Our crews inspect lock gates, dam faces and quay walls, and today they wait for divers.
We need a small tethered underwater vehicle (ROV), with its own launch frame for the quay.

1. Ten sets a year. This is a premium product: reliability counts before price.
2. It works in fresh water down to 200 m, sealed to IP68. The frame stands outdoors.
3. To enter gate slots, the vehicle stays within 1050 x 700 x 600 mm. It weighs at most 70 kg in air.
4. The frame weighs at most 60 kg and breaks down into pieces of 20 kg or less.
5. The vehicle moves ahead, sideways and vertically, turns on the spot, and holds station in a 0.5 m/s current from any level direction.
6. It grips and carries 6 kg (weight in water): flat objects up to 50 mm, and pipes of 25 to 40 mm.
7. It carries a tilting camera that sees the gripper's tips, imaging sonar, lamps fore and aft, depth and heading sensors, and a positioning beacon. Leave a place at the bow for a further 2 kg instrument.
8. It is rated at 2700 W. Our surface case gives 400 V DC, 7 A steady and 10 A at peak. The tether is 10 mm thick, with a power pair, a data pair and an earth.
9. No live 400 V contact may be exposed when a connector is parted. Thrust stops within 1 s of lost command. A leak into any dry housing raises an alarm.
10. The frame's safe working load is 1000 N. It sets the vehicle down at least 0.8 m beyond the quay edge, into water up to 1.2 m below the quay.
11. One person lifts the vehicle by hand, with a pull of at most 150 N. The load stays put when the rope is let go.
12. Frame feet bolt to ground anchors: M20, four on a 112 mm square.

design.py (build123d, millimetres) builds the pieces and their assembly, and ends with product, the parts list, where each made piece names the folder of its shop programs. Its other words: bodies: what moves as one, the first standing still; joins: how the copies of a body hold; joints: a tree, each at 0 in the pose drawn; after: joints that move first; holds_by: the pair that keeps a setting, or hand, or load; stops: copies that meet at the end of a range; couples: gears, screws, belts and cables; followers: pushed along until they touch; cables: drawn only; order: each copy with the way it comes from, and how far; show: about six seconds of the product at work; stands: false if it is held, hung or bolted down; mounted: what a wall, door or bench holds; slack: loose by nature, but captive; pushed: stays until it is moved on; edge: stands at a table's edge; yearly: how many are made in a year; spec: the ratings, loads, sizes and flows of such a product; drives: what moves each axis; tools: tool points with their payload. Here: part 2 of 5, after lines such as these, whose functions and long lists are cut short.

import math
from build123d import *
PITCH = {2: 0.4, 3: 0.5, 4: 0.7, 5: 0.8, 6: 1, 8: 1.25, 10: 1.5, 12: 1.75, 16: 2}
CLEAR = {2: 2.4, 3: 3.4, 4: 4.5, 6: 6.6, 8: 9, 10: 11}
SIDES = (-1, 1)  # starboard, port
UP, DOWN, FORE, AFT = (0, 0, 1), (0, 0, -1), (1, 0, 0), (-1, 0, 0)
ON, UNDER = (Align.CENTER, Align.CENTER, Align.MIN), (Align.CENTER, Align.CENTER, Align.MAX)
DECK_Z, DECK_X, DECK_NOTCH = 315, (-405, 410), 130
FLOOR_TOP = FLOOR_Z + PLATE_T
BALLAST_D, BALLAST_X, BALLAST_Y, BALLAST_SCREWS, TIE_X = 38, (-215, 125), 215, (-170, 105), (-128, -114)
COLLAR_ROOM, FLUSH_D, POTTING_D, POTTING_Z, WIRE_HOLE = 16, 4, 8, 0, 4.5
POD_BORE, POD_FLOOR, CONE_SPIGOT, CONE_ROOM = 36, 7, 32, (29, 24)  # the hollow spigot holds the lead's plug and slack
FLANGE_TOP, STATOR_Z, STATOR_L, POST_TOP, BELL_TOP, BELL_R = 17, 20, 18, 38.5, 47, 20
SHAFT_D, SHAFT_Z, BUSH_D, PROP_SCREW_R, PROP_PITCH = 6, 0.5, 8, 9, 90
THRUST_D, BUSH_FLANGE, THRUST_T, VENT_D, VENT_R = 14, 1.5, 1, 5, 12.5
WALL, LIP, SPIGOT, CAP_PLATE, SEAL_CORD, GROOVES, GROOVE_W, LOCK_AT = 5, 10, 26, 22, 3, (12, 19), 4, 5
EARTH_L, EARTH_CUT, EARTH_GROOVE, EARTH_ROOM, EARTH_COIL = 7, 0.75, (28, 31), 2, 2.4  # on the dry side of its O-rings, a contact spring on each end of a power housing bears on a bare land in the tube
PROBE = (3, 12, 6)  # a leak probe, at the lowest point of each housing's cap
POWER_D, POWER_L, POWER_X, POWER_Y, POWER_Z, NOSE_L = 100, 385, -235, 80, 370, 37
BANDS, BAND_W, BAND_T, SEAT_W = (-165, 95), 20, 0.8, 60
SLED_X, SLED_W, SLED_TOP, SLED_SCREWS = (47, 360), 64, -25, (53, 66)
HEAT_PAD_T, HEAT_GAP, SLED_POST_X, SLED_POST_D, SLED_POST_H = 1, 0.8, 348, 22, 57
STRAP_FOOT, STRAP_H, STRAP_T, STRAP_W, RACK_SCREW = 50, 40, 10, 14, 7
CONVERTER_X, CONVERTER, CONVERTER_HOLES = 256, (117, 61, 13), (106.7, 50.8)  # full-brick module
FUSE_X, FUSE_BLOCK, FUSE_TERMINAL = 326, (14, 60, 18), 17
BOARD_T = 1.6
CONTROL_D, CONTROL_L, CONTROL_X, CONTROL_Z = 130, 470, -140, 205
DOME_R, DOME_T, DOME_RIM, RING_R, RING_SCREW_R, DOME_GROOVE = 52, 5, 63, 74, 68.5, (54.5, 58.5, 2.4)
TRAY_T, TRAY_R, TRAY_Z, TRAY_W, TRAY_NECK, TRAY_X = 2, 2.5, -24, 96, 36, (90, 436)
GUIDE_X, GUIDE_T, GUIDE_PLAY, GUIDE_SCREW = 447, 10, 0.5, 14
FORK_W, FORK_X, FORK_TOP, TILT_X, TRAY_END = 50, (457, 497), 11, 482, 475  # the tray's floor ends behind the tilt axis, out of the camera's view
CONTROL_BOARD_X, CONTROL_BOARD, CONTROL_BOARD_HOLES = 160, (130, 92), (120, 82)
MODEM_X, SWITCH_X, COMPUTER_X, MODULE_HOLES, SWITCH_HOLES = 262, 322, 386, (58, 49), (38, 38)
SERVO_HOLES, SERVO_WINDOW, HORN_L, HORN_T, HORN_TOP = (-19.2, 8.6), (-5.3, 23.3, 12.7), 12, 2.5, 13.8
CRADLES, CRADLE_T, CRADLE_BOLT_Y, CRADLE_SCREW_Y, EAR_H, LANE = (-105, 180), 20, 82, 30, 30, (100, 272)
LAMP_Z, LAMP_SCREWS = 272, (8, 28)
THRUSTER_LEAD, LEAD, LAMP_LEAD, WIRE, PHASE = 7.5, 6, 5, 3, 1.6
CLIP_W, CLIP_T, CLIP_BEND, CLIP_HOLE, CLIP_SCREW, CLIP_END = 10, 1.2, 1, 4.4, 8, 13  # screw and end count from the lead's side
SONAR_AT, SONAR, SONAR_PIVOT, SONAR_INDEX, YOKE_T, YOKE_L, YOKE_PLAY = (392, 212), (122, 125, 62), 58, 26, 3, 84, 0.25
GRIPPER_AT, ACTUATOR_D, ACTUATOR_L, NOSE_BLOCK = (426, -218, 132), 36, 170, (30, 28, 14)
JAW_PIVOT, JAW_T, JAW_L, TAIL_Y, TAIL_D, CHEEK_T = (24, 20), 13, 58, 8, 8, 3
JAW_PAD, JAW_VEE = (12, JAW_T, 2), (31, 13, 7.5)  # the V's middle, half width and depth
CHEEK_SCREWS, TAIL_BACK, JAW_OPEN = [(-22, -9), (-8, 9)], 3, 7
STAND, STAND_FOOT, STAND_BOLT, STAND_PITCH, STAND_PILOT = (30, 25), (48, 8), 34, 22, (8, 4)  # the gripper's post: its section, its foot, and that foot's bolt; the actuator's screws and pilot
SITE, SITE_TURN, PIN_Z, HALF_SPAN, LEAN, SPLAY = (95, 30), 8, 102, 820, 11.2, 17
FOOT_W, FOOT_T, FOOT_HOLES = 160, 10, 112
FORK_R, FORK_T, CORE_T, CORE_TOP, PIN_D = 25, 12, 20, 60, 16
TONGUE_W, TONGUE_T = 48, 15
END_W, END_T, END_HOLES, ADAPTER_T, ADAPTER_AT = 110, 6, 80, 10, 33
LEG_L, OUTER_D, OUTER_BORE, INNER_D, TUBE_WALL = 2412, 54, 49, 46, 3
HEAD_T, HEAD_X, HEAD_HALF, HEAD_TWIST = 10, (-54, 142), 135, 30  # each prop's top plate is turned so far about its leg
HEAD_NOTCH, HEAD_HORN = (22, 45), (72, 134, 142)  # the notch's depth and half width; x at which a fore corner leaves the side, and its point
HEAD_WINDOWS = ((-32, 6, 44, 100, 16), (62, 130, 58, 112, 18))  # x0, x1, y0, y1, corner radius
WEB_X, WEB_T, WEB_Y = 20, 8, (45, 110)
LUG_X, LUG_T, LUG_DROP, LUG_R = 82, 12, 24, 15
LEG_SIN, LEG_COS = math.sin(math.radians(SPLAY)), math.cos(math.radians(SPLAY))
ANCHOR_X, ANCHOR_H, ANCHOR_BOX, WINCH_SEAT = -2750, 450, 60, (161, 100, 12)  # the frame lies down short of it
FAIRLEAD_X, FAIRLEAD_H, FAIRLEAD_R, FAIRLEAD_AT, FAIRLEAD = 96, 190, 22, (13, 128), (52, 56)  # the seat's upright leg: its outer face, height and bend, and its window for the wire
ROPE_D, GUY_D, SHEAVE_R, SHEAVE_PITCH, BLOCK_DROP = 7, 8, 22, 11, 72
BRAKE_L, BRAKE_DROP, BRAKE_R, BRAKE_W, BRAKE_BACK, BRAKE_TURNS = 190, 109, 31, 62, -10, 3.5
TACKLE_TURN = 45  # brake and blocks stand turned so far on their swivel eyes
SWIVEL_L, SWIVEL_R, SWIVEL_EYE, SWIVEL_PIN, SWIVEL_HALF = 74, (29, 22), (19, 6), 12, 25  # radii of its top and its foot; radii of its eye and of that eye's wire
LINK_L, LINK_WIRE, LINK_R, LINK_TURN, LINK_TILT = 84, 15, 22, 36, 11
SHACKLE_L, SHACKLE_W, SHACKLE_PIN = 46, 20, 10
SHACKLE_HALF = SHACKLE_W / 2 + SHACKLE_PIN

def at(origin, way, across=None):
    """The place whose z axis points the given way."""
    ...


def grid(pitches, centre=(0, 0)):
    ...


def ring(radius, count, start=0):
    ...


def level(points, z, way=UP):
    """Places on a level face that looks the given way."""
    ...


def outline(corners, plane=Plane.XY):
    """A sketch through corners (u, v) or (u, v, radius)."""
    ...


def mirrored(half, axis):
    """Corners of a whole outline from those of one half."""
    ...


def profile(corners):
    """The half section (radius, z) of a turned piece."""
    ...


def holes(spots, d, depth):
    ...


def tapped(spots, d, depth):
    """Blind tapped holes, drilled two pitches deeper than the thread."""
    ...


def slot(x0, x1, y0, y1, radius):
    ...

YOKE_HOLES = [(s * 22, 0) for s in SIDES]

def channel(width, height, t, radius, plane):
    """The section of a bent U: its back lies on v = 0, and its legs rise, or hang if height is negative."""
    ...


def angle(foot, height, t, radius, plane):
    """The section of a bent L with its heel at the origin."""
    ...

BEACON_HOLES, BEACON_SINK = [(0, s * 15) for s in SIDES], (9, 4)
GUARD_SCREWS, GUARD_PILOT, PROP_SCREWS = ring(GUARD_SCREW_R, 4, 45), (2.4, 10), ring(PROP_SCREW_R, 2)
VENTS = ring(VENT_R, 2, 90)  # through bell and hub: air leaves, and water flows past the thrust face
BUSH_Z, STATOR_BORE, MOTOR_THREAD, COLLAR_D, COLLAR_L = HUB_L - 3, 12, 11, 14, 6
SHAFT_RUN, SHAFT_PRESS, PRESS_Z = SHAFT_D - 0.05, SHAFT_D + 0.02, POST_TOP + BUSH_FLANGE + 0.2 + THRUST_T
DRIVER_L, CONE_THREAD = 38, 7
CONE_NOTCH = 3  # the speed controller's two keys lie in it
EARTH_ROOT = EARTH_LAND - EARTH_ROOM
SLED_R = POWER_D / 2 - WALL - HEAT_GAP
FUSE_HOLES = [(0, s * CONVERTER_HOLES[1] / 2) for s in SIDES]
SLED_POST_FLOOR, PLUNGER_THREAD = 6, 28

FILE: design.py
def make_sled_post():
    r = SLED_POST_D / 2
    with BuildPart() as post:
        revolve(profile([(0, 0), (r, 0), (r, SLED_POST_H - 0.5), (r - 0.5, SLED_POST_H), (0, SLED_POST_H)]), Axis.Z)
        holes([Pos(0, 0, SLED_POST_H)], 16, PLUNGER_THREAD)
        holes([Pos(0, 0, SLED_POST_H)], 16 - PITCH[16], SLED_POST_H - SLED_POST_FLOOR)
        holes([Pos(0, 0, SLED_POST_H)], CLEAR[6], SLED_POST_H)
    return post.part


STRAP_HOLES = [at((STRAP_T, 0, s * RACK_SCREW - SLED_TOP), FORE) for s in SIDES] + level([(x - CAP_PLATE, 0) for x in SLED_SCREWS], STRAP_T)


def make_rack_strap():  # a slice of extruded angle
    with BuildPart() as strap:
        extrude(outline([(0, 0), (STRAP_FOOT, 0), (STRAP_FOOT, STRAP_T), (STRAP_T, STRAP_T), (STRAP_T, STRAP_H), (0, STRAP_H)], Plane.XZ), STRAP_W / 2, both=True)
        holes(STRAP_HOLES, CLEAR[4], STRAP_T)
    return strap.part


def make_board(size, pitches):
    with BuildPart() as board:
        with BuildSketch():
            RectangleRounded(*size, 2)
        extrude(amount=BOARD_T)
        holes(level(grid(pitches), BOARD_T), 3.2, BOARD_T)
    return board.part


TRAY_HOLES = grid(CONTROL_BOARD_HOLES, (CONTROL_BOARD_X, 0)) + grid(MODULE_HOLES, (MODEM_X, 0)) + grid(SWITCH_HOLES, (SWITCH_X, 0)) + grid(MODULE_HOLES, (COMPUTER_X, 0))
GUIDE_SCREWS = [(GUIDE_X, s * GUIDE_SCREW) for s in SIDES]
PIVOT_SLEEVE, PIVOT_PLAY = (3, 5, 3), 0.3  # bore, outside and length; the pivot screw draws it tight on the cradle, and it turns in the fork
TRAY_TAB, TRAY_BEND, PIVOT_HOLE, KEY_HOLE = 8, TRAY_R + TRAY_T, PIVOT_SLEEVE[1] + 0.1, 6
TRAY_NOSE = FORK_W / 2 - TRAY_R
TRAY_PLAN = [(TRAY_X[0] - 12, TRAY_NECK / 2), (TRAY_X[0], TRAY_W / 2), (TRAY_X[1], TRAY_W / 2), (TRAY_X[1] + 5, TRAY_NOSE), (TRAY_END, TRAY_NOSE)]
FORK_ARM = [(TRAY_END, -FORK_TOP), (FORK_X[1], -FORK_TOP, 3), (FORK_X[1], FORK_TOP, 3), (TRAY_END, FORK_TOP)]


def make_tray():
    with BuildPart() as tray:
        extrude(outline(mirrored([(CAP_PLATE + TRAY_BEND, TRAY_NECK / 2), *TRAY_PLAN], "v"), Plane.XY.offset(TRAY_Z)), TRAY_T)
        extrude(angle(TRAY_BEND + 2, TRAY_TAB - TRAY_Z, TRAY_T, TRAY_R, Plane((CAP_PLATE, 0, TRAY_Z), FORE, (0, -1, 0))), TRAY_NECK / 2, both=True)
        extrude(channel(FORK_W + 2 * TRAY_T, FORK_TOP - TRAY_Z, TRAY_T, TRAY_R, Plane((FORK_X[0], 0, TRAY_Z), (0, 1, 0), FORE)), TRAY_END - FORK_X[0])
        for s in SIDES:
            extrude(outline(FORK_ARM, Plane.XZ.offset(s * FORK_W / 2)), s * TRAY_T)
        holes([at((CAP_PLATE + TRAY_T, s * RACK_SCREW, 0), FORE) for s in SIDES], CLEAR[4], TRAY_T)
        holes(level(TRAY_HOLES + GUIDE_SCREWS, TRAY_Z + TRAY_T), CLEAR[3], TRAY_T)
        holes([at((TILT_X - HORN_L, FORK_W / 2, 0), (0, -1, 0))], KEY_HOLE, TRAY_T)  # for the driver of the horn's screw
        holes([at((TILT_X, FORK_W / 2, 0), (0, -1, 0))], PIVOT_HOLE, TRAY_T)
        holes([at((TILT_X + x, -FORK_W / 2, 0), (0, 1, 0)) for x in SERVO_HOLES], 2, TRAY_T)
        with Locations((TILT_X + SERVO_WINDOW[0], -FORK_W / 2 - TRAY_T / 2, 0)):
            Box(SERVO_WINDOW[1], TRAY_T, SERVO_WINDOW[2], mode=Mode.SUBTRACT)
    return tray.part


GUIDE_HOLES, GUIDE_PILOT = [at((s * GUIDE_SCREW, TRAY_Z, GUIDE_T / 2), (0, 1, 0)) for s in SIDES], (2.3, 10)


def make_tray_ring():  # leads the tray past the seal seat, and holds its tip in the bore
    with BuildPart() as guide:
        with BuildSketch() as plan:
            Circle(CONTROL_D / 2 - WALL - GUIDE_PLAY)
            add(outline(mirrored([(44, TRAY_Z, 6), (52, 8, 25), (24, CONTROL_D / 2)], "u")), mode=Mode.SUBTRACT)
            fillet(plan.vertices().group_by(Axis.Y)[-1], 2)
        extrude(amount=GUIDE_T)
        holes(GUIDE_HOLES, *GUIDE_PILOT)
    return guide.part


CAMERA_HOLES, CAMERA_BACK = [at((-7, s * 9, 0), AFT) for s in SIDES], -4
SPLINE_D, SPLINE_FACE, SERVO_Y, CRADLE_HALF = 4.8, -FORK_W / 2 + 6.5, -FORK_W / 2 - TRAY_T - 2.5, 13
HORN_SCREW = at((-HORN_L, -CRADLE_HALF, 0), (0, 1, 0))


def horn(grow=0):
    """The outline of the servo's horn, which points aft."""
    return Rot(0, 0, 180) * pear(4 + grow, 2.5 + grow, HORN_L)


def make_camera_cradle():  # the servo's horn lies in its starboard arm
    with BuildPart() as cradle:
        with Locations((CAMERA_BACK - 1.5, 0, 0)):
            Box(3, 2 * CRADLE_HALF, 24)
        for y0, y1, length in ((SPLINE_FACE, -CRADLE_HALF, HORN_L + 4), (CRADLE_HALF, FORK_W / 2 - PIVOT_PLAY, 7)):
            with BuildSketch(Plane.XZ.offset(-y1)):
                Circle(6)
                Rectangle(length, 12, align=(Align.MAX, Align.CENTER))
            extrude(amount=y1 - y0)
        extrude(Plane.XZ.offset(-SERVO_Y - HORN_TOP) * horn(0.15), HORN_TOP, mode=Mode.SUBTRACT)
        holes([HORN_SCREW], CLEAR[2], CRADLE_HALF)
        holes([at((0, FORK_W / 2, 0), (0, 1, 0))], 2.4, 9)
        holes(CAMERA_HOLES, CLEAR[2], 3)
    return cradle.part


CRADLE_H, CRADLE_THREAD = DECK_Z - CONTROL_Z, 22
CRADLE_HOLES = [at((s * CRADLE_SCREW_Y, CRADLE_H, CRADLE_T / 2), (0, 1, 0)) for s in SIDES] + [at((s * CRADLE_BOLT_Y, 1, CRADLE_T / 2), (0, -1, 0)) for s in SIDES]
CLAMP_HOLES = [at((s * CRADLE_BOLT_Y, -1, CRADLE_T / 2), (0, 1, 0)) for s in SIDES]


def make_housing_cradle():  # its two slots lead the cables
    lane, high = LANE[0], LANE[1] - CONTROL_Z
    with BuildPart() as cradle:
        with BuildSketch():
            add(outline(mirrored([(CRADLE_BOLT_Y + 10, 1, 3), (CRADLE_BOLT_Y + 10, high - 28, 10), (lane + 28, high - 18, 10), (lane + 28, high + 18, 10), (45, CRADLE_H - 14, 8), (45, CRADLE_H, 3)], "u")))
            Circle(CONTROL_D / 2, mode=Mode.SUBTRACT)
            with Locations((lane, high), (-lane, high)):
                SlotOverall(42, 20, mode=Mode.SUBTRACT)
        extrude(amount=CRADLE_T)
        tapped(CRADLE_HOLES, 6, CRADLE_THREAD)
    return cradle.part


def make_housing_clamp():
    with BuildPart() as clamp:
        with BuildSketch():
            add(outline(mirrored([(CRADLE_BOLT_Y + 10, -1, 3), (CRADLE_BOLT_Y + 10, -1 - EAR_H, 3), (CRADLE_BOLT_Y - 11, -1 - EAR_H, 5), (CRADLE_BOLT_Y - 34, -CONTROL_D / 2 - 14, 45)], "u")))
            Circle(CONTROL_D / 2, mode=Mode.SUBTRACT)
        extrude(amount=CRADLE_T)
        holes(CLAMP_HOLES, CLEAR[6], EAR_H)
    return clamp.part


# ---------------------------------------------------------------- sonar yoke and gripper

YOKE_W, YOKE_H, YOKE_R = SONAR[1] + 2 * (YOKE_T + YOKE_PLAY), SONAR_PIVOT + 18, 4
YOKE_INDEX = [(-SONAR_INDEX * math.cos(math.radians(a)), SONAR_PIVOT + SONAR_INDEX * math.sin(math.radians(a))) for a in (-24, 0, 24)]


def make_sonar_yoke():
    with BuildPart() as yoke:
        extrude(channel(YOKE_W, YOKE_H, YOKE_T, YOKE_R, Plane.YZ), YOKE_L / 2, both=True)
        holes(level(YOKE_HOLES, YOKE_T), CLEAR[6], YOKE_T)
        holes([at((x, YOKE_W / 2, z), (0, 1, 0)) for x, z in [(0, SONAR_PIVOT), *YOKE_INDEX]], CLEAR[6], YOKE_W)
    return yoke.part


STAND_AT, STAND_H = (GRIPPER_AT[0] - ACTUATOR_L, GRIPPER_AT[1], FLOOR_TOP), GRIPPER_AT[2] - FLOOR_TOP
STAND_HOLES = [at((-STAND[0], STAND_H + s * STAND_PITCH / 2, 0), AFT) for s in SIDES]
STAND_SEAT, STAND_SOLE, STAND_TOE = at((0, STAND_H, 0), FORE), at((-STAND[0] / 2, 0, 0), (0, -1, 0)), at((STAND_BOLT, 0, 0), (0, -1, 0))


def make_gripper_post():
    """It stands on y = 0, and the actuator's rear face is screwed against x = 0."""
    (length, width), (toe, t), top = STAND, STAND_FOOT, STAND_H + ACTUATOR_D / 2 + 2
    with BuildPart() as post:
        extrude(outline([(-length, 0, 1), (toe, 0, 1), (toe, t, 3), (0, t, 8), (0, top, 2), (-length, top, 2)]), width / 2, both=True)
        holes(STAND_HOLES, CLEAR[6], length)
        holes([STAND_SEAT], STAND_PILOT[0], STAND_PILOT[1] + 1)
        holes([STAND_TOE], CLEAR[6], t)
        tapped([STAND_SOLE], 6, CRADLE_THREAD)
    return post.part


JAW_HOLE = 6.1


def make_gripper_cheek():
    (x, y), half = JAW_PIVOT, NOSE_BLOCK[1] / 2 + 1
    with BuildPart() as cheek:
        extrude(outline(mirrored([(-NOSE_BLOCK[0] + 1, half, 4), (2, half, 6), (x - 7, y + 7, 6), (x + 7, y + 7, 6)], "v")), CHEEK_T)
        holes(level(CHEEK_SCREWS, CHEEK_T), CLEAR[4], CHEEK_T)
        holes(level([(x, s * y) for s in SIDES], CHEEK_T), JAW_HOLE + 0.1, CHEEK_T)
    return cheek.part


TAIL_AT, JAW_FACE = (-TAIL_BACK, TAIL_Y - JAW_PIVOT[1]), 2.5 + JAW_PAD[2] - JAW_PIVOT[1]
JAW_BITE = [(JAW_L, JAW_FACE), (JAW_VEE[0] + JAW_VEE[1], JAW_FACE), (JAW_VEE[0], JAW_FACE + JAW_VEE[2]), (JAW_VEE[0] - JAW_VEE[1], JAW_FACE)]  # the flat tip, and a V for bars and pipes of 20 to 45
JAW_PADS = [at(((a[0] + b[0]) / 2, (a[1] + b[1]) / 2, 0), (a[1] - b[1], b[0] - a[0], 0), (b[0] - a[0], b[1] - a[1], 0)) for a, b in zip(JAW_BITE, JAW_BITE[1:])]


def make_jaw():
    """The pivot is the origin; the round tail lies in the spool's groove."""
    x, y = TAIL_AT
    bite = [(*corner, radius) for corner, radius in zip(JAW_BITE, (1, 2, 2.5, 2))]
    with BuildPart() as jaw:
        with BuildSketch() as plan:
            add(outline([(-7, 7, 6), (10, 7, 20), (38, 1, 30), (JAW_L, -8, 4), *bite, (15, JAW_FACE, 2), (9, -6, 3), (1.5, -6, 2.5),
                         (x + 3.1, y - 0.8), (x - 3.1, y + 0.8), (-4.6, -5.5, 2.5), (-7, -2.5, 4)]))
            with Locations(TAIL_AT):
                Circle(TAIL_D / 2)
            fillet([plan.vertices().sort_by_distance(throat)[0] for throat in ((x + 3.6, y + 1.7, 0), (x - 2.5, y + 3.1, 0))], 2.5)
        extrude(amount=JAW_T / 2, both=True)
        holes([Pos(0, 0, JAW_T / 2)], JAW_HOLE, JAW_T)
    return jaw.part


def make_jaw_pad():
    with BuildPart() as pad:
        with BuildSketch():
            RectangleRounded(*JAW_PAD[:2], 2)
        extrude(amount=JAW_PAD[2])
    return pad.part


SPOOL_L, SPOOL_R, SPOOL_ROOT, SPOOL_GROOVE, SPOOL_FLATS = 16, 10, 3.4, TAIL_D + 0.3, NOSE_BLOCK[2] - 0.5


def make_spool():
    low, high = (SPOOL_L - SPOOL_GROOVE) / 2, (SPOOL_L + SPOOL_GROOVE) / 2
    with BuildPart() as spool:
        revolve(profile([(0, 0), (SPOOL_R, 0), (SPOOL_R, low), (SPOOL_ROOT, low), (SPOOL_ROOT, high), (SPOOL_R, high), (SPOOL_R, SPOOL_L - 1), (SPOOL_R - 1, SPOOL_L), (0, SPOOL_L)]), Axis.Z)
        Box(3 * SPOOL_R, SPOOL_FLATS, SPOOL_L, align=ON, mode=Mode.INTERSECT)  # its flats run between the cheeks
        holes([Pos(0, 0, SPOOL_L)], CLEAR[4], SPOOL_L)
    return spool.part


# ---------------------------------------------------------------- launch frame

def make_foot_plate():
    with BuildPart() as plate:
        with BuildSketch():
            RectangleRounded(FOOT_W, FOOT_W, 5)
            with Locations(*grid((FOOT_HOLES, FOOT_HOLES))):
                Circle(11, mode=Mode.SUBTRACT)  # for M20 ground anchors
            with Locations((0, FOOT_W / 2 - 14), (0, 14 - FOOT_W / 2)):
                Circle(5, mode=Mode.SUBTRACT)
        extrude(amount=FOOT_T)
    return plate.part


def make_foot_cheek():
    with BuildPart() as cheek:
        with BuildSketch():
            add(outline(mirrored([(FORK_R, FOOT_T), (FORK_R, PIN_Z)], "u")))
            with Locations((0, PIN_Z)):
                Circle(FORK_R)
        extrude(amount=FORK_T)
        holes([Pos(0, PIN_Z, FORK_T)], HINGE_HOLE, FORK_T)
    return cheek.part


def make_foot_core():
    with BuildPart() as core:
        extrude(outline(mirrored([(FORK_R, FOOT_T), (FORK_R, CORE_TOP)], "u")), CORE_T)
    return core.part


HINGE_HOLE, TONGUE_L = PIN_D + 0.25, 38


def tongue_plan():
    with BuildSketch() as plan:
        Circle(TONGUE_W / 2)
        Rectangle(TONGUE_W, TONGUE_L, align=(Align.CENTER, Align.MIN))
    return plan.sketch


def make_tongue():
    """Its end is milled at the legs' splay."""
    with BuildPart() as tongue:
        extrude(Plane.XZ * tongue_plan(), TONGUE_T / 2, both=True)
        split(bisect_by=Plane.XY.rotated((-SPLAY, 0, 0)).offset(ADAPTER_AT), keep=Keep.BOTTOM)
        holes([at((0, TONGUE_T / 2, 0), (0, 1, 0))], HINGE_HOLE, TONGUE_T)
    return tongue.part


END_BOLTS = grid((END_HOLES, END_HOLES))


def make_adapter_plate():
    with BuildPart() as plate:
        with BuildSketch():
            RectangleRounded(END_W, END_W, 4)
        extrude(amount=ADAPTER_T)
        holes(level(END_BOLTS, ADAPTER_T), CLEAR[10], ADAPTER_T)
    return plate.part


def make_head_plate():
    (aft, fore), (depth, half), (root, *point) = HEAD_X, HEAD_NOTCH, HEAD_HORN
    side = [(aft, half, 10), (aft, HEAD_HALF, 3), (root, HEAD_HALF), (*point, 3), (fore, half)]
    with BuildPart() as head:
        with BuildSketch():
            add(outline([(aft + depth, 0, 8), *mirrored(side, "v")]))
            for x0, x1, y0, y1, radius in HEAD_WINDOWS:
                for s in SIDES:
                    slot(x0, x1, s * y0, s * y1, radius)
        extrude(amount=HEAD_T)
    return head.part


def make_head_seat():
    """A prop's top plate is bolted under it."""
    with BuildPart() as seat:
        with BuildSketch():
            RectangleRounded(END_W, END_W, 4)
        extrude(amount=HEAD_T)
        holes(level(END_BOLTS, HEAD_T), 10, HEAD_T)
    return seat.part


def make_head_web():  # it stands on both seats and carries the plate
    inner, outer = [(y, (y - HEAD_HALF) * LEG_SIN / LEG_COS) for y in WEB_Y]
    with BuildPart() as web:
        extrude(outline(mirrored([inner, outer, (WEB_Y[1], 0)], "u")), WEB_T)
    return web.part


def make_head_lug():
    with BuildPart() as lug:
        with BuildSketch():
            Rectangle(2 * LUG_R, LUG_DROP, align=(Align.CENTER, Align.MAX))
            with Locations((0, -LUG_DROP)):
                Circle(LUG_R)
        extrude(amount=LUG_T)
        holes([Pos(0, -LUG_DROP, LUG_T)], SWIVEL_PIN + 0.4, LUG_T)
    return lug.part


def make_anchor_post():
    with BuildPart() as post:
        with BuildSketch():
            RectangleRounded(ANCHOR_BOX, ANCHOR_BOX, 2 * TUBE_WALL)
            RectangleRounded(ANCHOR_BOX - 2 * TUBE_WALL, ANCHOR_BOX - 2 * TUBE_WALL, TUBE_WALL, mode=Mode.SUBTRACT)
        extrude(amount=ANCHOR_H)
    return post.part


def make_winch_seat():  # its upright leg stops the wire's ball, and bears the winch's whole 250 kg at 125 MPa
    length, width, t = WINCH_SEAT
    with BuildPart() as seat:
        extrude(angle(length, FAIRLEAD_H, t, FAIRLEAD_R, Plane((FAIRLEAD_X, 0, 0), AFT, (0, 1, 0))), width / 2, both=True)
        with BuildSketch(Plane.YZ.offset(FAIRLEAD_X)):
            with Locations(FAIRLEAD_AT):
                RectangleRounded(*FAIRLEAD, 6)
        extrude(amount=-t, mode=Mode.SUBTRACT)
        holes(level(grid((WINCH_HX, WINCH_HY)), t), 8, t)
        holes([Pos(0, 0, t)], 12, t)  # vents the post
    return seat.part


# ---------------------------------------------------------------- standard parts

def shank(d, length):
    Cylinder(d / 2, length, align=UNDER)


def key_socket(top, across, depth):
    with BuildSketch(Plane.XY.offset(top)) as socket:
        RegularPolygon(across / 2, 6, major_radius=False)
    return extrude(socket.sketch, -depth, mode=Mode.PRIVATE)


def make_button_screw(d, length):
    head, high, key = {4: (7.6, 2.2, 2.5), 6: (10.5, 3.3, 4), 8: (14, 4.4, 5)}[d]
    with BuildPart() as screw:
        with BuildSketch(Plane.XZ):
            with BuildLine():
                Polyline((0.2 * head, high), (0, high), (0, 0), (head / 2, 0), (head / 2, 0.15 * high))
                RadiusArc((head / 2, 0.15 * high), (0.2 * head, high), -0.55 * head)
            make_face()
        revolve(axis=Axis.Z)
        shank(d, length)
        add(key_socket(high, key, 0.6 * high), mode=Mode.SUBTRACT)
    return screw.part


def make_cap_screw(d, length):
    head, key = {3: (5.5, 2.5), 4: (7, 3), 6: (10, 5)}[d]
    with BuildPart() as screw:
        Cylinder(head / 2, d, align=ON)
        shank(d, length)
        add(key_socket(d, key, 0.55 * d), mode=Mode.SUBTRACT)
    return screw.part


def make_pan_screw(d, length):
    head, high = {2: (4, 1.6), 2.9: (5.5, 2.4), 3: (5.6, 2.4), 4: (8, 3.1)}[d]
    with BuildPart() as screw:
        Cylinder(head / 2, high, align=ON)
        chamfer(screw.edges().sort_by(Axis.Z)[-1], 0.45 * high)
        shank(d, length)
        with Locations((0, 0, high)):
            for turn in (0, 90):
                Box(0.5 * head, 0.12 * head, 0.5 * high, rotation=(0, 0, turn), align=UNDER, mode=Mode.SUBTRACT)
    return screw.part


def make_set_screw(d, length):
    with BuildPart() as screw:
        shank(d, length)
        add(key_socket(0, d / 2, 0.4 * length), mode=Mode.SUBTRACT)
    return screw.part


def hexagon(across, z=0):
    with BuildSketch(Plane.XY.offset(z)) as sketch:
        RegularPolygon(across / 2, 6, major_radius=False)
    return sketch.sketch


def make_hex_bolt(d, length):
    across, high = {8: (13, 5.3), 10: (16, 6.4), 16: (24, 10)}[d]
    with BuildPart() as bolt:
        extrude(hexagon(across), high)
        shank(d, length)
    return bolt.part


def make_lock_nut(d):
    across, high, collar = {3: (5.5, 2.4, 1.6), 5: (8, 4.7, 1.5), 6: (10, 5.2, 1.8), 10: (16, 8.4, 3), 16: (24, 14.8, 4.8)}[d]
    with BuildPart() as nut:
        extrude(hexagon(across), high)
        Cylinder(0.47 * across, high + collar, align=ON)
        holes([Pos(0, 0, high + collar)], d, high + collar)
    return nut.part


def make_washer(bore, outside, t):
    with BuildPart() as washer:
        Cylinder(outside / 2, t, align=ON)
        holes([Pos(0, 0, t)], bore, t)
    return washer.part


def make_threaded_rod(d, length):
    with BuildPart() as rod:
        shank(d, length)
    return rod.part


def make_o_ring(bore, cord=SEAL_CORD):
    with BuildPart() as o_ring:
        Torus((bore + cord) / 2, cord / 2)
    return o_ring.part


HEX_M = 3  # both threads, major diameter
HEX_PITCH = 0.5  # thread pitch
HEX_L = 8  # length of the hexagon, the height that it gives
HEX_STUD = 6  # stud length
HEX_AF = 5.5  # width across flats
HEX_DEPTH = 6  # female thread depth


def make_hex_standoff():
    up, down = (Align.CENTER, Align.CENTER, Align.MIN), (Align.CENTER, Align.CENTER, Align.MAX)
    with BuildPart() as standoff:
        Cylinder(0.59 * HEX_AF, HEX_L, align=up)
        chamfer(standoff.edges().filter_by(GeomType.CIRCLE), 0.08 * HEX_AF)  # turned ends, which cut the hexagon's corners
        with BuildSketch():
            RegularPolygon(HEX_AF / 2, 6, major_radius=False, rotation=30)
        extrude(amount=HEX_L, mode=Mode.INTERSECT)
        with Locations((0, 0, HEX_L)):
            Cylinder(HEX_M / 2, HEX_DEPTH, align=down, mode=Mode.SUBTRACT)  # female thread, at its major diameter
        Cylinder(HEX_M / 2 - 0.65 * HEX_PITCH, 1.5 * HEX_PITCH, align=down)  # undercut
        with Locations((0, 0, -1.5 * HEX_PITCH)):
            Cylinder(HEX_M / 2, HEX_STUD - 1.5 * HEX_PITCH, align=down)  # stud
        chamfer(standoff.edges().group_by(Axis.Z)[0], 0.6 * HEX_PITCH)
    return standoff.part


TERMINAL_HOLE = 4.3  # hole in the palm
TERMINAL_B = 8  # palm width
TERMINAL_T = 1.6  # palm thickness
TERMINAL_L = 18  # length overall
TERMINAL_TUBE = 4.2  # tube diameter
TERMINAL_INNER = 2.6  # tube bore
TERMINAL_BARREL = 7  # tube length for the crimp


def make_earth_lug():
    end = TERMINAL_L - TERMINAL_B / 2
    with BuildPart() as lug:
        with BuildSketch():
            Circle(TERMINAL_B / 2)
            with Locations((TERMINAL_B / 4, 0)):
                Rectangle(TERMINAL_B / 2 + 0.2, TERMINAL_B)
            Circle(TERMINAL_HOLE / 2, mode=Mode.SUBTRACT)
        extrude(amount=TERMINAL_T)
        with BuildSketch(Plane.YZ.offset(TERMINAL_B / 2)):  # the flat palm opens into the tube
            with Locations((0, TERMINAL_T / 2)):
                RectangleRounded(TERMINAL_B, TERMINAL_T, 0.2 * TERMINAL_T)
        with BuildSketch(Plane.YZ.offset(end - TERMINAL_BARREL)):
            with Locations((0, TERMINAL_TUBE / 2)):
                RectangleRounded(TERMINAL_TUBE, TERMINAL_TUBE, TERMINAL_TUBE / 2 - 0.02)  # as good as round
        loft()
        with BuildSketch(Plane.YZ.offset(end - TERMINAL_BARREL)):
            with Locations((0, TERMINAL_TUBE / 2)):
                Circle(TERMINAL_TUBE / 2)
        extrude(amount=TERMINAL_BARREL)
        with BuildSketch(Plane.YZ.offset(end)):
            with Locations((0, TERMINAL_TUBE / 2)):
                Circle(TERMINAL_INNER / 2)
        extrude(amount=-TERMINAL_BARREL, mode=Mode.SUBTRACT)
        with Locations((end - TERMINAL_BARREL + 1.3, 0, TERMINAL_TUBE)):
            Cylinder(0.8, TERMINAL_TUBE, mode=Mode.SUBTRACT)  # to see that the wire is home
    return lug.part


def make_flanged_bush():
    with BuildPart() as bush:
        shank(BUSH_D, 5)
        Cylinder(THRUST_D / 2, BUSH_FLANGE, align=ON)
        holes([Pos(0, 0, BUSH_FLANGE)], SHAFT_D, BUSH_FLANGE + 5)
    return bush.part

def make_heat_insert(d, outside, length):
    with BuildPart() as insert:
        shank(outside, length)
        holes([Pos()], d, length)
    return insert.part


DISC_D, DISC_BORE, DISC_T, DISC_CONE = 16, 8.2, 0.9, 0.1  # DIN 2093 A; free, its cone is 0.35 high, and as it sits it pushes with 1000 N


def make_disc_spring():
    with BuildPart() as disc:
        revolve(profile([(DISC_D / 2, 0), (DISC_D / 2, DISC_T), (DISC_BORE / 2, DISC_T + DISC_CONE), (DISC_BORE / 2, DISC_CONE)]), Axis.Z)
    return disc.part


# Where each phase wire enters the potting, and where it leaves
PHASE_WAYS = [(Vector(*top, FLANGE_TOP), Vector(*low, POTTING_Z)) for top, low in zip(ring(2.3, 3), ring(1.3, 3))]


def make_lead_potting():  # poured on the blasted metal of its well; in it the wires are bared and soldered solid, so that no water wicks along them
    with BuildPart() as potting:
        with Locations((0, 0, FLANGE_TOP)):
            shank(POTTING_D, FLANGE_TOP - POTTING_Z)
        holes([at(top + (top - low) / 2, top - low) for top, low in PHASE_WAYS], PHASE, 2 * FLANGE_TOP)
    return potting.part


GLAND_L, GLAND_THREAD = 22, 12


def make_penetrator(d, cable):
    """A wet-side cable gland with its face seal; without a cable, a plug or sensor of the same thread."""
    high = GLAND_L if cable else 13
    with BuildPart() as gland:
        extrude(hexagon(d + 6), 7)
        Cylinder(d / 2 + 2, high, align=ON)
        chamfer(gland.edges().sort_by(Axis.Z)[-1], 1.2)
        shank(d, GLAND_THREAD)
        if cable:
            holes([Pos(0, 0, high)], cable + 0.2, high + GLAND_THREAD)
    return gland.part


SOCKET_HEX, SOCKET_L, PLUG_L = 6, 18, 42
CONTACT_D, CONTACT_L, EARTH_FIRST = 2, 7, 2  # of the 400 V connectors; the earth pin is the longest


def contacts(d, poles, live, way):
    """The half that is live when they are parted has sunk contacts; the dead half has the pins. way: where its mating face looks."""
    for k, spot in enumerate(level(ring(d / 2 - 1.5, poles), SOCKET_L, way)):
        with Locations(spot):
            if live:
                Cylinder(CONTACT_D / 2 + 0.1, CONTACT_L + EARTH_FIRST + 1, align=UNDER, mode=Mode.SUBTRACT)
            else:
                Cylinder(CONTACT_D / 2, CONTACT_L + EARTH_FIRST * (k == 0), align=ON)


def make_bulkhead_socket(d, poles=0, live=True):  # with a face seal and a keyed insert; its loose cores pass the tapped hole before they get their plug
    with BuildPart() as socket:
        extrude(hexagon(d + 6), SOCKET_HEX)
        Cylinder(d / 2 + 2, SOCKET_L, align=ON)
        chamfer(socket.edges().sort_by(Axis.Z)[-1], 0.5)
        shank(d, GLAND_THREAD)
        contacts(d, poles, live, UP)
    return socket.part


def make_lead_plug(d, poles=0, live=False):  # moulded on its lead, and locked on the socket by its sleeve
    sleeve, boot = d / 2 + 4, d / 2 + 1.5
    with BuildPart() as plug:
        revolve(profile([(0, SOCKET_HEX + 1), (sleeve, SOCKET_HEX + 1), (sleeve, SOCKET_L + 7, 1), (boot, SOCKET_L + 7), (boot, PLUG_L - 10), (d / 2, PLUG_L), (0, PLUG_L)]), Axis.Z)
        holes([at((0, 0, 0), DOWN)], d + 4, SOCKET_L)
        contacts(d, poles, live, DOWN)
    return plug.part


def make_p_clip(d):
    """It lies on z = 0 round a lead along y, with its screw toward +x."""
    r, bend, end = (d + CLIP_T) / 2, CLIP_BEND + CLIP_T / 2, d / 2 + CLIP_END
    middle, leg = r + CLIP_T / 2, 1.5 * CLIP_T + 0.2
    fall = math.degrees(math.asin((middle - leg - bend) / (r + bend)))
    heel = (r + bend) * math.cos(math.radians(fall))
    with BuildPart() as clip:
        with BuildLine(Plane.XZ) as path:
            Line((end, CLIP_T / 2), (0, CLIP_T / 2))
            CenterArc((0, middle), r, -90, -270 - fall)
            CenterArc((heel, leg + bend), bend, 180 - fall, 90 + fall)
            Line((heel, leg), (end, leg))
        with BuildSketch(Plane((end, 0, CLIP_T / 2), (0, 1, 0), AFT)):
            Rectangle(CLIP_W, CLIP_T)
        sweep(path=path.line)
        holes([Pos(d / 2 + CLIP_SCREW, 0, d)], CLIP_HOLE, d)
        fillet(clip.edges().filter_by(Axis.Z).group_by(Axis.X)[-1], 0.4 * CLIP_W)
    return clip.part


PLUNGER_L, PLUNGER_PIN, PLUNGER_OUT = 32, 7.5, 2.5  # its pin is pressed in by half its stroke of 5, and pushes with 70 N


def make_spring_plunger():
    """The tip of its pin is the origin."""
    with BuildPart() as plunger:
        revolve(profile([(0, 0), (PLUNGER_PIN / 2, 0, PLUNGER_OUT - 0.1), (PLUNGER_PIN / 2, -PLUNGER_OUT), (7, -PLUNGER_OUT), (8, -PLUNGER_OUT - 1), (8, -PLUNGER_OUT - PLUNGER_L), (0, -PLUNGER_OUT - PLUNGER_L)]), Axis.Z)
        with Locations(*[(s * 7, 0, -PLUNGER_OUT) for s in SIDES]):
            Box(4, 2.5, 2.5, align=UNDER, mode=Mode.SUBTRACT)  # slots for its key
    return plunger.part


AXLE_D, AXLE_GRIP, AXLE_HEAD, AXLE_KEY, AXLE_NECK, AXLE_THREAD = 6, 20, (10, 4.5), (3, 2.5), (3.9, 1.5), (5, 9.5)  # shoulder screw ISO 7379


def make_shoulder_screw():
    """Its shoulder spans both cheeks of the gripper; the face under its head is the origin."""
    with BuildPart() as screw:
        Cylinder(AXLE_HEAD[0] / 2, AXLE_HEAD[1], align=ON)
        chamfer(screw.edges().sort_by(Axis.Z)[-1], 0.5)
        add(key_socket(AXLE_HEAD[1], *AXLE_KEY), mode=Mode.SUBTRACT)
        shank(AXLE_D, AXLE_GRIP)
        shank(AXLE_NECK[0], AXLE_GRIP + AXLE_NECK[1])
        with Locations((0, 0, -AXLE_GRIP - AXLE_NECK[1])):
            shank(AXLE_THREAD[0], AXLE_THREAD[1] - AXLE_NECK[1])
    return screw.part


# ---------------------------------------------------------------- bought units

def make_stator():  # nine potted teeth
    with BuildPart() as stator:
        with BuildSketch(Plane.XY.offset(STATOR_Z)):
            Circle(9)
            with PolarLocations(11.5, 9, 90):
                RectangleRounded(9, 6, 1.2)  # coils
        extrude(amount=STATOR_L)
        with BuildSketch(Plane.XY.offset(STATOR_Z + 2)):
            Circle(16.5)
            with PolarLocations(13, 9, 110):
                Rectangle(8, 1.6, mode=Mode.SUBTRACT)
        extrude(amount=STATOR_L - 4)
        holes([Pos(0, 0, POST_TOP)], STATOR_BORE, POST_TOP)
    return stator.part


def make_rotor():  # a steel bell with twelve magnets
    with BuildPart() as rotor:
        revolve(profile([(0, PRESS_Z), (THRUST_D / 2, PRESS_Z), (THRUST_D / 2, BELL_TOP - 5), (18.6, BELL_TOP - 5), (18.6, STATOR_Z - 1), (BELL_R, STATOR_Z - 1), (BELL_R, BELL_TOP - 0.5), (BELL_R - 0.5, BELL_TOP), (0, BELL_TOP)]), Axis.Z)
        with BuildSketch(Plane.XY.offset(STATOR_Z + 1)):
            with PolarLocations(17.9, 12):
                Rectangle(1.8, 7)
        extrude(amount=STATOR_L - 2)
        holes([Pos(0, 0, BELL_TOP)], SHAFT_D, 6)
        holes(level(PROP_SCREWS, BELL_TOP), 3, 5)
        holes(level(VENTS, BELL_TOP), VENT_D, 5)
    return rotor.part


SLACK_RADII, PHASE_SOCKET, DRIVER_PLUG = (14, 12, 10), (5, 4), (16, 6, 9)
PHASE_SOCKETS = [ring(radius, 4, 180)[3 - k] for k, radius in enumerate(SLACK_RADII)]


def make_driver():
    length, width, high = DRIVER_PLUG
    with BuildPart() as driver:
        Cylinder(POD_BORE / 2 - 0.05, DRIVER_L, align=UNDER)
        chamfer(driver.edges().filter_by(GeomType.CIRCLE), 0.4)
        with Locations(*PHASE_SOCKETS):
            Cylinder(PHASE_SOCKET[0] / 2, PHASE_SOCKET[1], align=ON)  # for the motor's bullet plugs
        with BuildSketch(Plane.XY.offset(-DRIVER_L)) as plug:  # the keyed socket for supply and bus, with the lead's plug in it
            Rectangle(length, width)
            chamfer(plug.vertices().group_by(Axis.X)[0], 1.5)
        extrude(amount=-high)
        with Locations(*[(0, s * (CONE_ROOM[0] / 2 + 1), -DRIVER_L) for s in SIDES]):
            Box(CONE_NOTCH - 0.3, 3.5, CONE_NOTCH - 0.5, align=UNDER)  # keys
    return driver.part


def make_heat_pad():  # stuck on the sled, with its slip film outward; the tube squeezes it by a fifth
    with BuildPart() as pad:
        with BuildSketch(Plane.YZ.offset(SLED_X[0])):
            Circle(SLED_R + HEAT_PAD_T)
            Circle(SLED_R, mode=Mode.SUBTRACT)
            with Locations((0, SLED_TOP)):
                Rectangle(SLED_W, SLED_R, align=(Align.CENTER, Align.MAX), mode=Mode.INTERSECT)
        extrude(amount=SLED_X[1] - SLED_X[0])
    return pad.part


def make_converter():
    length, width, high = CONVERTER
    with BuildPart() as converter:
        Box(length, width, high, align=ON)
        with Locations(*grid((length - 12, 20))):
            Cylinder(2, high + 5, align=ON)  # terminal studs
        holes(level(grid(CONVERTER_HOLES), high), CLEAR[3], high)
    return converter.part


BLEED_D, BLEED_L = 5, 12


def make_bleed_resistor():  # soldered across the converter's input studs, in a bed of silicone
    with BuildPart() as resistor:
        with Locations(Location((0, 0, BLEED_D / 2), (90, 0, 0))):
            Cylinder(BLEED_D / 2, BLEED_L)
            Cylinder(0.4, 15.8)  # leads
        Box(BLEED_D - 2, BLEED_L, BLEED_D / 2, align=ON)
    return resistor.part


def make_fuse_block():
    width, length, high = FUSE_BLOCK
    with BuildPart() as block:
        Box(width, length, 2, align=ON)
        Box(width, 2 * FUSE_TERMINAL + 8, high, align=ON)  # clips and fuse under their cover
        holes(level(FUSE_HOLES, 2), CLEAR[3], 2)
    return block.part


def make_earth_spring():  # a length of canted coil, laid round its groove with its ends hooked together; the tube squeezes it by 0.4
    with BuildPart() as spring:
        with BuildSketch(Plane.XZ):
            with Locations((EARTH_ROOT + EARTH_COIL / 2, 0)):
                Circle(EARTH_COIL / 2)
        revolve(axis=Axis.Z, revolution_arc=357)
    return spring.part


def make_leak_probe():  # water in its sponge bridges two contacts
    with BuildPart() as probe:
        Box(*PROBE)
    return probe.part


def make_computer():
    with BuildPart() as computer:
        with Locations((10, 0, 0)):
            Box(85, 56, BOARD_T, align=ON)
        with Locations((0, 0, BOARD_T)):
            Box(30, 30, 9, align=ON)  # processor under its heat sink
            with Locations((44, -18), (44, 0), (44, 18)):
                Box(20, 15, 15, align=ON)  # sockets
        holes(level(grid(MODULE_HOLES), BOARD_T), 3.2, BOARD_T)
    return computer.part


def make_modem():
    with BuildPart() as modem:
        Box(66, 56, BOARD_T, align=ON)
        with Locations((0, 0, BOARD_T)):
            Box(40, 30, 7, align=ON)
            with Locations((26, 0), (-26, 0)):
                Box(10, 16, 12, align=ON)
        holes(level(grid(MODULE_HOLES), BOARD_T), 3.2, BOARD_T)
    return modem.part


def make_switch():
    with BuildPart() as switch:
        Box(45, 45, BOARD_T, align=ON)
        with Locations((0, 0, BOARD_T)):
            Box(16, 16, 3, align=ON)
            with PolarLocations(18, 4):
                Box(5, 16, 6, align=ON)  # sockets for supply, modem, computer and sonar
        holes(level(grid(SWITCH_HOLES), BOARD_T), 3.2, BOARD_T)
    return switch.part


def make_servo_case():
    middle = SERVO_WINDOW[0]
    with BuildPart() as case:
        with Locations((middle, 0, -15.9)):
            Box(22.8, 12.2, 22.7, align=ON)
        with Locations((middle, 0, 0)):
            Box(32.3, 12.2, 2.5, align=ON)  # ears
        Cylinder(5.8, 10.8, align=ON)
        holes(level([(x, 0) for x in SERVO_HOLES], 2.5), 2.2, 2.5)
        holes([Pos(0, 0, 10.8)], SPLINE_D + 0.4, 2)
    return case.part


def make_servo_output():  # with its metal horn
    with BuildPart() as output:
        with Locations((0, 0, HORN_TOP)):
            Cylinder(SPLINE_D / 2, 5, align=UNDER)
        extrude(Pos(0, 0, HORN_TOP) * horn(), -HORN_T)
        holes([Pos(-HORN_L, 0, HORN_TOP)], 2, HORN_T)
    return output.part


def make_camera():
    with BuildPart() as camera:
        Box(8, 25, 24)
        with BuildSketch(Plane.YZ):
            Circle(7)
        extrude(amount=17)
        holes([at((CAMERA_BACK, s * 9, 0), AFT) for s in SIDES], 2, 5)
    return camera.part


def make_dome():
    with BuildPart() as dome:
        Sphere(DOME_R + DOME_T, arc_size1=0, align=ON)
        Cylinder(DOME_RIM, DOME_T, align=ON)
        Sphere(DOME_R, mode=Mode.SUBTRACT)
    return dome.part


LAMP_L = 80


def make_lamp():
    """It shines along +x from the origin; its foot reaches up to the deck."""
    with BuildPart() as lamp:
        revolve(outline([(-3, 0), (-3, 20), (0, 22), (0, 28, 2), (-14, 28), (-22, 21), (-LAMP_L + 14, 21, 4), (-LAMP_L + 14, 7), (-LAMP_L, 6), (-LAMP_L, 0)]), Axis.X)
        with Locations((-sum(LAMP_SCREWS) / 2, 0, 18)):
            Box(32, 14, DECK_Z - LAMP_Z - 18, align=ON)
        holes(level([(-x, 0) for x in LAMP_SCREWS], DECK_Z - LAMP_Z), 4, 13)
    return lamp.part


SONAR_HOLES = [at((x, s * SONAR[1] / 2, 0), (0, s, 0)) for s in SIDES for x in (0, -SONAR_INDEX)]


def make_sonar():
    with BuildPart() as sonar:
        Box(*SONAR)
        fillet(sonar.edges().filter_by(Axis.Z).group_by(Axis.X)[-1], 45)
        fillet(sonar.edges().group_by(Axis.Z)[0] + sonar.edges().group_by(Axis.Z)[-1], 6)
        with BuildSketch(Plane.YZ.offset(-SONAR[0] / 2)):
            Circle(9)
        extrude(amount=-24)  # plug
        holes(SONAR_HOLES, 6, 15)
    return sonar.part


def make_beacon():
    with BuildPart() as beacon:
        revolve(profile([(0, 0), (24, 0), (24, 22), (27.5, 25), (27.5, 33), (0, 33)]), Axis.Z)
        revolve(profile([(0, 33), (17, 33), (17, 56, 8), (0, 56)]), Axis.Z)  # transducer
        with Locations((0, 0, 33)):
            with PolarLocations(23.5, 4, 45):
                Box(6, 9, 24, align=ON)  # cage
        revolve(profile([(14, 57), (27.5, 57), (27.5, 62, 3), (14, 62)]), Axis.Z)
        with BuildSketch(Plane.XZ):
            with Locations((0, 16)):
                Circle(6)
        extrude(amount=-40)  # plug
        holes(level(BEACON_HOLES, 0, DOWN), 4, 8)
    return beacon.part


ROD_END, ACTUATOR_ROD = JAW_PIVOT[0] + Vector(TAIL_AT).rotate(Axis.Z, JAW_OPEN).X - SPOOL_L / 2, 8
ACTUATOR_GLAND = (25 - ACTUATOR_L, 0, -ACTUATOR_D / 2 - 14)  # where its lead leaves, on the inboard side
ACTUATOR_HOLES = [at((x, s * y, s * NOSE_BLOCK[2] / 2), (0, 0, s)) for x, y in CHEEK_SCREWS for s in SIDES]
ACTUATOR_FEET = [at((-ACTUATOR_L, s * STAND_PITCH / 2, 0), AFT) for s in SIDES]


def make_actuator_body():
    block, r, pilot, end = NOSE_BLOCK[0], ACTUATOR_D / 2, STAND_PILOT[0] / 2 - 0.1, -ACTUATOR_L - STAND_PILOT[1]
    with BuildPart() as body:
        revolve(outline([(-block, 0), (-block, r, 2), (-ACTUATOR_L, r, 1), (-ACTUATOR_L, pilot), (end, pilot, 0.5), (end, 0)]), Axis.X)
        Box(*NOSE_BLOCK, align=(Align.MAX, Align.CENTER, Align.CENTER))
        with Locations(at(ACTUATOR_GLAND, DOWN)):
            Cylinder(7, -ACTUATOR_GLAND[2], align=UNDER)
        holes([at((0, 0, 0), FORE)], ACTUATOR_ROD + 0.1, 45)
        holes(ACTUATOR_HOLES, 4, 9)
        holes(ACTUATOR_FEET, 6, 12)
    return body.part


def make_actuator_rod():
    with BuildPart() as rod:
        with BuildSketch(Plane.YZ.offset(ROD_END)):
            Circle(ACTUATOR_ROD / 2)
        extrude(amount=-ROD_END - 44)
        holes([at((ROD_END, 0, 0), FORE)], 4, 13)
    return rod.part


def make_band():
    """A worm-drive band round a power housing and the strip of deck under it; z runs along the housing, x up."""
    r, low = POWER_D / 2, DECK_Z - POWER_Z
    with BuildPart() as band:
        with BuildSketch():
            for grow, mode in ((BAND_T, Mode.ADD), (0, Mode.SUBTRACT)):
                Circle(r + grow, mode=mode)
                Rectangle(grow - low, 2 * (r + grow), align=(Align.MAX, Align.CENTER), mode=mode)
        extrude(amount=BAND_W / 2, both=True)
        with Locations((low - BAND_T - 4, 0, 0)):
            Box(8, 26, 14)  # worm housing
    return band.part


TIE_LEAD = BALLAST_D / 2 + 3.1


def make_cable_tie():
    """Round a ballast bar and the lead that lies on it; z runs along the bar, x up."""
    with BuildPart() as tie:
        with BuildSketch():
            for grow, mode in ((1.8, Mode.ADD), (0, Mode.SUBTRACT)):
                add(pear(BALLAST_D / 2 + grow, 3.2 + grow, TIE_LEAD), mode=mode)
        extrude(amount=3.8, both=True)
    return tie.part


def pear(first, second, apart):
    """Two circles on the x axis and their tangents."""
    lean = (first - second) / apart
    c = math.sqrt(1 - lean ** 2)
    a, b = (first * lean, first * c), (apart + second * lean, second * c)
    with BuildSketch() as sketch:
        with BuildLine():
            ThreePointArc(a, (-first, 0), (a[0], -a[1]))
            Line((a[0], -a[1]), (b[0], -b[1]))
            ThreePointArc((b[0], -b[1]), (apart + second, 0), b)
            Line(b, a)
        make_face()
    return sketch.sketch


def make_master_link():
    """A closed link of round wire in the XY plane. It bears inside at x = 0 and x = LINK_L."""
    with BuildPart() as link:
        path = Pos(LINK_R, 0) * pear(LINK_R + LINK_WIRE / 2, LINK_R + LINK_WIRE / 2, LINK_L - 2 * LINK_R).wire()
        with BuildSketch(Plane(path @ 0, z_dir=path % 0)):
            Circle(LINK_WIRE / 2)
        sweep(path=path)
    return link.part


SNAP_WIRE = 10  # wire diameter
SNAP_EYE = 18  # inner width of the narrow end
SNAP_CROWN, SNAP_SHOULDER = 20, 24  # radii of the wide end's two bends, to the wire's middle
SNAP_SPAN, SNAP_SLANT = 73, 28  # from the narrow end's centre to the crown's, and that line's angle to the gate
SNAP_LOW = 18  # height of the gate's rivet
SNAP_TIP = 49  # height of the hook's end, where the gate closes
SNAP_SLEEVE = (15, 38, 63)  # diameter of the screw sleeve that locks the gate, and the heights of its ends
SNAP_WAY = Vector(-math.sin(math.radians(SNAP_SLANT)), 0, math.cos(math.radians(SNAP_SLANT)))
NARROW = Vector(0, 0, SNAP_EYE / 2)
CROWN = NARROW + SNAP_WAY * SNAP_SPAN
SHOULDER = Vector((SNAP_EYE + SNAP_WIRE) / 2 - SNAP_SHOULDER, 0, CROWN.Z + SNAP_CROWN - SNAP_SHOULDER)


def make_snap_hook():
    """A pear-shaped carabiner: the load runs along its back, from the crown to the narrow end."""
    small = (SNAP_EYE + SNAP_WIRE) / 2
    turn = 180 + SNAP_SLANT + math.degrees(math.asin((SNAP_CROWN - small) / SNAP_SPAN))
    with BuildPart() as hook:
        with BuildLine(Plane.XZ):  # from the gate's tip over the wide end, down the back and round to the rivet
            shoulder = CenterArc((SHOULDER.X, SHOULDER.Z), SNAP_SHOULDER, 0, 90)
            crown = CenterArc((CROWN.X, CROWN.Z), SNAP_CROWN, 90, turn - 90)
            end = CenterArc((0, NARROW.Z), small, turn, 360 - turn)
            Line((small, SNAP_TIP), shoulder @ 0)
            Line(shoulder @ 1, crown @ 0)
            Line(crown @ 1, end @ 0)
            Line(end @ 1, (small, SNAP_LOW + SNAP_WIRE / 2))
        with BuildSketch(Plane((small, 0, SNAP_LOW + SNAP_WIRE / 2))):
            Circle(SNAP_WIRE / 2)
        sweep()
        with Locations(*[(small, s * SNAP_WIRE * 0.68, z) for s in (-1, 1) for z in (SNAP_LOW + SNAP_WIRE * 0.25, SNAP_TIP - SNAP_WIRE * 0.1)]):
            Box(2 * SNAP_WIRE, SNAP_WIRE, 2 * SNAP_WIRE, mode=Mode.SUBTRACT)  # both ends are flattened, to go into the gate's forks
        with Locations((small - 0.83 * SNAP_WIRE, 0, SNAP_TIP + 0.45 * SNAP_WIRE)):
            Box(2 * SNAP_WIRE, SNAP_WIRE, 0.44 * SNAP_WIRE, mode=Mode.SUBTRACT)  # the notch that holds the gate's pin under load
        with Locations(Location((small, 0, SNAP_LOW), (90, 0, 0))):
            Cylinder(0.175 * SNAP_WIRE + 0.05, SNAP_WIRE, mode=Mode.SUBTRACT)
    return hook.part


def make_snap_gate():
    with BuildPart() as gate:
        with Locations(((SNAP_EYE + SNAP_WIRE) / 2, 0, SNAP_LOW)):
            with Locations((0, 0, -SNAP_WIRE / 2)):
                Cylinder(SNAP_WIRE / 2, SNAP_TIP - SNAP_LOW + 1.34 * SNAP_WIRE, align=(Align.CENTER, Align.CENTER, Align.MIN))
            Box(2 * SNAP_WIRE, 0.4 * SNAP_WIRE, 1.56 * SNAP_WIRE, mode=Mode.SUBTRACT)  # fork round the rivet
            with Locations((0, 0, SNAP_TIP - SNAP_LOW - 0.15 * SNAP_WIRE)):
                Box(2 * SNAP_WIRE, 0.4 * SNAP_WIRE, 2 * SNAP_WIRE, align=(Align.CENTER, Align.CENTER, Align.MIN), mode=Mode.SUBTRACT)  # fork round the hook's end
            with Locations(Location((0, 0, 0), (90, 0, 0))):
                Cylinder(0.175 * SNAP_WIRE, SNAP_WIRE)  # rivet
            with Locations(Location((0, 0, SNAP_TIP - SNAP_LOW + 0.45 * SNAP_WIRE), (90, 0, 0))):
                Cylinder(0.15 * SNAP_WIRE, SNAP_WIRE * 0.95)  # pin that hooks into the notch
        (d, low, high), mouth = SNAP_SLEEVE, SNAP_TIP - 3
        with BuildSketch(Plane.XY.offset(low)):
            with Locations(((SNAP_EYE + SNAP_WIRE) / 2, 0)):
                Circle(d / 2)
        extrude(amount=mouth - low)
        with BuildSketch(Plane.XY.offset(mouth)):
            with Locations(((SNAP_EYE + SNAP_WIRE) / 2, 0)):
                Circle(d / 2)
                Circle(SNAP_WIRE / 2 + 0.2, mode=Mode.SUBTRACT)  # it is screwed up over the hook's end
        extrude(amount=high - mouth)
    return gate.part


RIG_EYE = (16, 4)  # radii of the eyes of brake and blocks, and of their wire
RIG_EYE_R = RIG_EYE[0] - RIG_EYE[1]
HOOK_L, HOOK_BOWL, HOOK_BARREL = 90, 13, (14, 25, 44)  # from eye to bowl, inside; the bowl's radius; its swivel: radius and ends
HOOK_NECK = ((40, 0, 0, 20, 18), (52, -7, -42, 21, 17))  # sections: x, y, heading, depth, thickness
HOOK_BEND = ((-130, 22, 16), (-90, 23, 16), (-45, 22, 16), (0, 21, 16), (45, 17, 14), (85, 13, 11))  # round the bowl: angle, depth, thickness
HOOK_TIP, HOOK_EYE, LATCH_T = (66, 21, 170, 8, 8), 5.5, 2  # its last section; the radius of its eye's wire


def barrel(radius, start, end):
    """The half section of a swivel's housing on the x axis, tapered toward its eye."""
    return outline([(start, 0), (start, 6), (start + radius - 4, radius, 4), (end, radius, 3), (end, 0)])


def make_load_hook():
    """A forged swivel hook in the XY plane, open toward +y. Its eye bears at the origin, and its bowl at x = HOOK_L."""
    bend = [(HOOK_L - HOOK_BOWL + x, y, angle + 90, depth, thick) for angle, depth, thick in HOOK_BEND for x, y in ring(HOOK_BOWL + depth / 2, 1, angle)]
    with BuildPart() as hook:
        for x, y, heading, depth, thick in (*HOOK_NECK, *bend, HOOK_TIP):
            with BuildSketch(Plane((x, y, 0), UP, (*ring(1, 1, heading)[0], 0))):
                Ellipse(depth / 2, thick / 2 - 0.1, rotation=90)
        loft()
        revolve(barrel(*HOOK_BARREL), Axis.X)
        with Locations(Location((RIG_EYE_R, 0, 0), (-TACKLE_TURN, 0, 0))):
            Torus(RIG_EYE_R + HOOK_EYE, HOOK_EYE)
    return hook.part


def make_load_gate():
    """The sprung latch, from the hook's swivel to the inside of its tip."""
    root, tip = Vector(HOOK_BARREL[2] - 1, HOOK_BARREL[0] - 4), Vector(HOOK_TIP[0] + 5, HOOK_TIP[1] - 6)
    with BuildPart() as latch:
        with BuildSketch():
            SlotCenterPoint((root + tip) / 2, tip, LATCH_T)
        extrude(amount=5, both=True)
        add(make_load_hook(), mode=Mode.SUBTRACT)
    return latch.part


def make_shackle():
    """The pin lies on the y axis; the bow bears inside at x = SHACKLE_L."""
    r = SHACKLE_W / 2 + SHACKLE_PIN / 2
    with BuildPart() as shackle:
        with BuildLine():
            legs = [Line((7, s * r), (SHACKLE_L - SHACKLE_W / 2, s * r)) for s in SIDES]
            ThreePointArc(legs[0] @ 1, (SHACKLE_L + SHACKLE_PIN / 2, 0), legs[1] @ 1)
        with BuildSketch(Plane.YZ.offset(7)):
            with Locations((-r, 0)):
                Circle(SHACKLE_PIN / 2 - 0.1)
        sweep()
        with Locations(*[at((0, s * r, 0), (0, 1, 0)) for s in SIDES]):
            Cylinder(11, SHACKLE_PIN)
        holes([at((0, SHACKLE_HALF, 0), (0, 1, 0))], SHACKLE_PIN + 0.4, SHACKLE_HALF)
        holes([at((0, -SHACKLE_HALF, 0), (0, -1, 0))], SHACKLE_PIN, SHACKLE_HALF)
    return shackle.part


def make_screw_pin(d, length, pull_ring=False):
    with BuildPart() as pin:
        shank(d, length)
        Cylinder(d / 2 + 2, 3, align=ON)
        Box(d, 5, 14, align=ON)
        if pull_ring:
            with Locations(Location((0, 0, 25), (0, 90, 0))):
                Torus(17, 2)
    return pin.part


def make_head_swivel():
    """A clevis swivel: its pin is the origin, and it hangs toward -z."""
    (top, foot), eye = SWIVEL_R, SWIVEL_EYE[0] - SWIVEL_EYE[1]
    with BuildPart() as swivel:
        revolve(profile([(0, LUG_R), (top, LUG_R, 6), (top, -10, 20), (foot, 2 * eye - SWIVEL_L, 4), (0, 2 * eye - SWIVEL_L)]), Axis.Z)
        Box(3 * top, 2 * SWIVEL_HALF, 2 * SWIVEL_L, mode=Mode.INTERSECT)
        with Locations((0, 0, -LUG_R - 2)):
            Box(3 * top, LUG_T + 1, SWIVEL_L, align=ON, mode=Mode.SUBTRACT)
        with Locations(Location((0, 0, eye - SWIVEL_L), (90, -LINK_TURN, 0))):
            Torus(*SWIVEL_EYE)
        holes([at((0, SWIVEL_HALF, 0), (0, 1, 0))], SWIVEL_PIN + 0.4, SWIVEL_HALF)
        holes([at((0, -SWIVEL_HALF, 0), (0, -1, 0))], SWIVEL_PIN, SWIVEL_HALF)
    return swivel.part


BECKET = 58


def make_block(sheaves, becket=False):
    """Its swivel eye bears at the origin; the sheaves turn about z at x = BLOCK_DROP."""
    half = sheaves * SHEAVE_PITCH / 2
    with BuildPart() as block:
        with Locations(Location((RIG_EYE_R, 0, 0), (TACKLE_TURN, 0, 0))):
            Torus(*RIG_EYE)
        with Locations(((BLOCK_DROP - SHEAVE_R + 16) / 2, 0, 0)):
            Box(BLOCK_DROP - SHEAVE_R - 28, 18, 2 * half)
        for z in (-half - 2, half):
            extrude(Pos(32, 0, z) * pear(11, SHEAVE_R + 7, BLOCK_DROP - 32), 2)
        with Locations((BLOCK_DROP, 0, 0)):
            Cylinder(6, 2 * half + 10)
            with Locations(*[(0, 0, (k + 0.5) * SHEAVE_PITCH - half) for k in range(sheaves)]):
                Cylinder(SHEAVE_R + 2, SHEAVE_PITCH - 1)
                Torus(SHEAVE_R, ROPE_D / 2 + 0.7, mode=Mode.SUBTRACT)
        if becket:
            with Locations((BLOCK_DROP + SHEAVE_R + 8, 0, 0)):
                Box(6, 14, 2 * half + 4)
            with Locations((BLOCK_DROP + BECKET - 13, 0, 0)):
                Torus(13, 4)
    return block.part


BRAKE_ROPE_R, BRAKE_GUIDE, GUIDE_L, BRAKE_PITCH, BRAKE_ON = BRAKE_R + ROPE_D / 2, BRAKE_L - 37, 14, 9, 10
BRAKE_ROPES = ((BRAKE_ROPE_R, BRAKE_ON), (-BRAKE_ROPE_R, BRAKE_ON + BRAKE_TURNS * BRAKE_PITCH))  # y and z at which the fall comes on, and the hauling part leaves
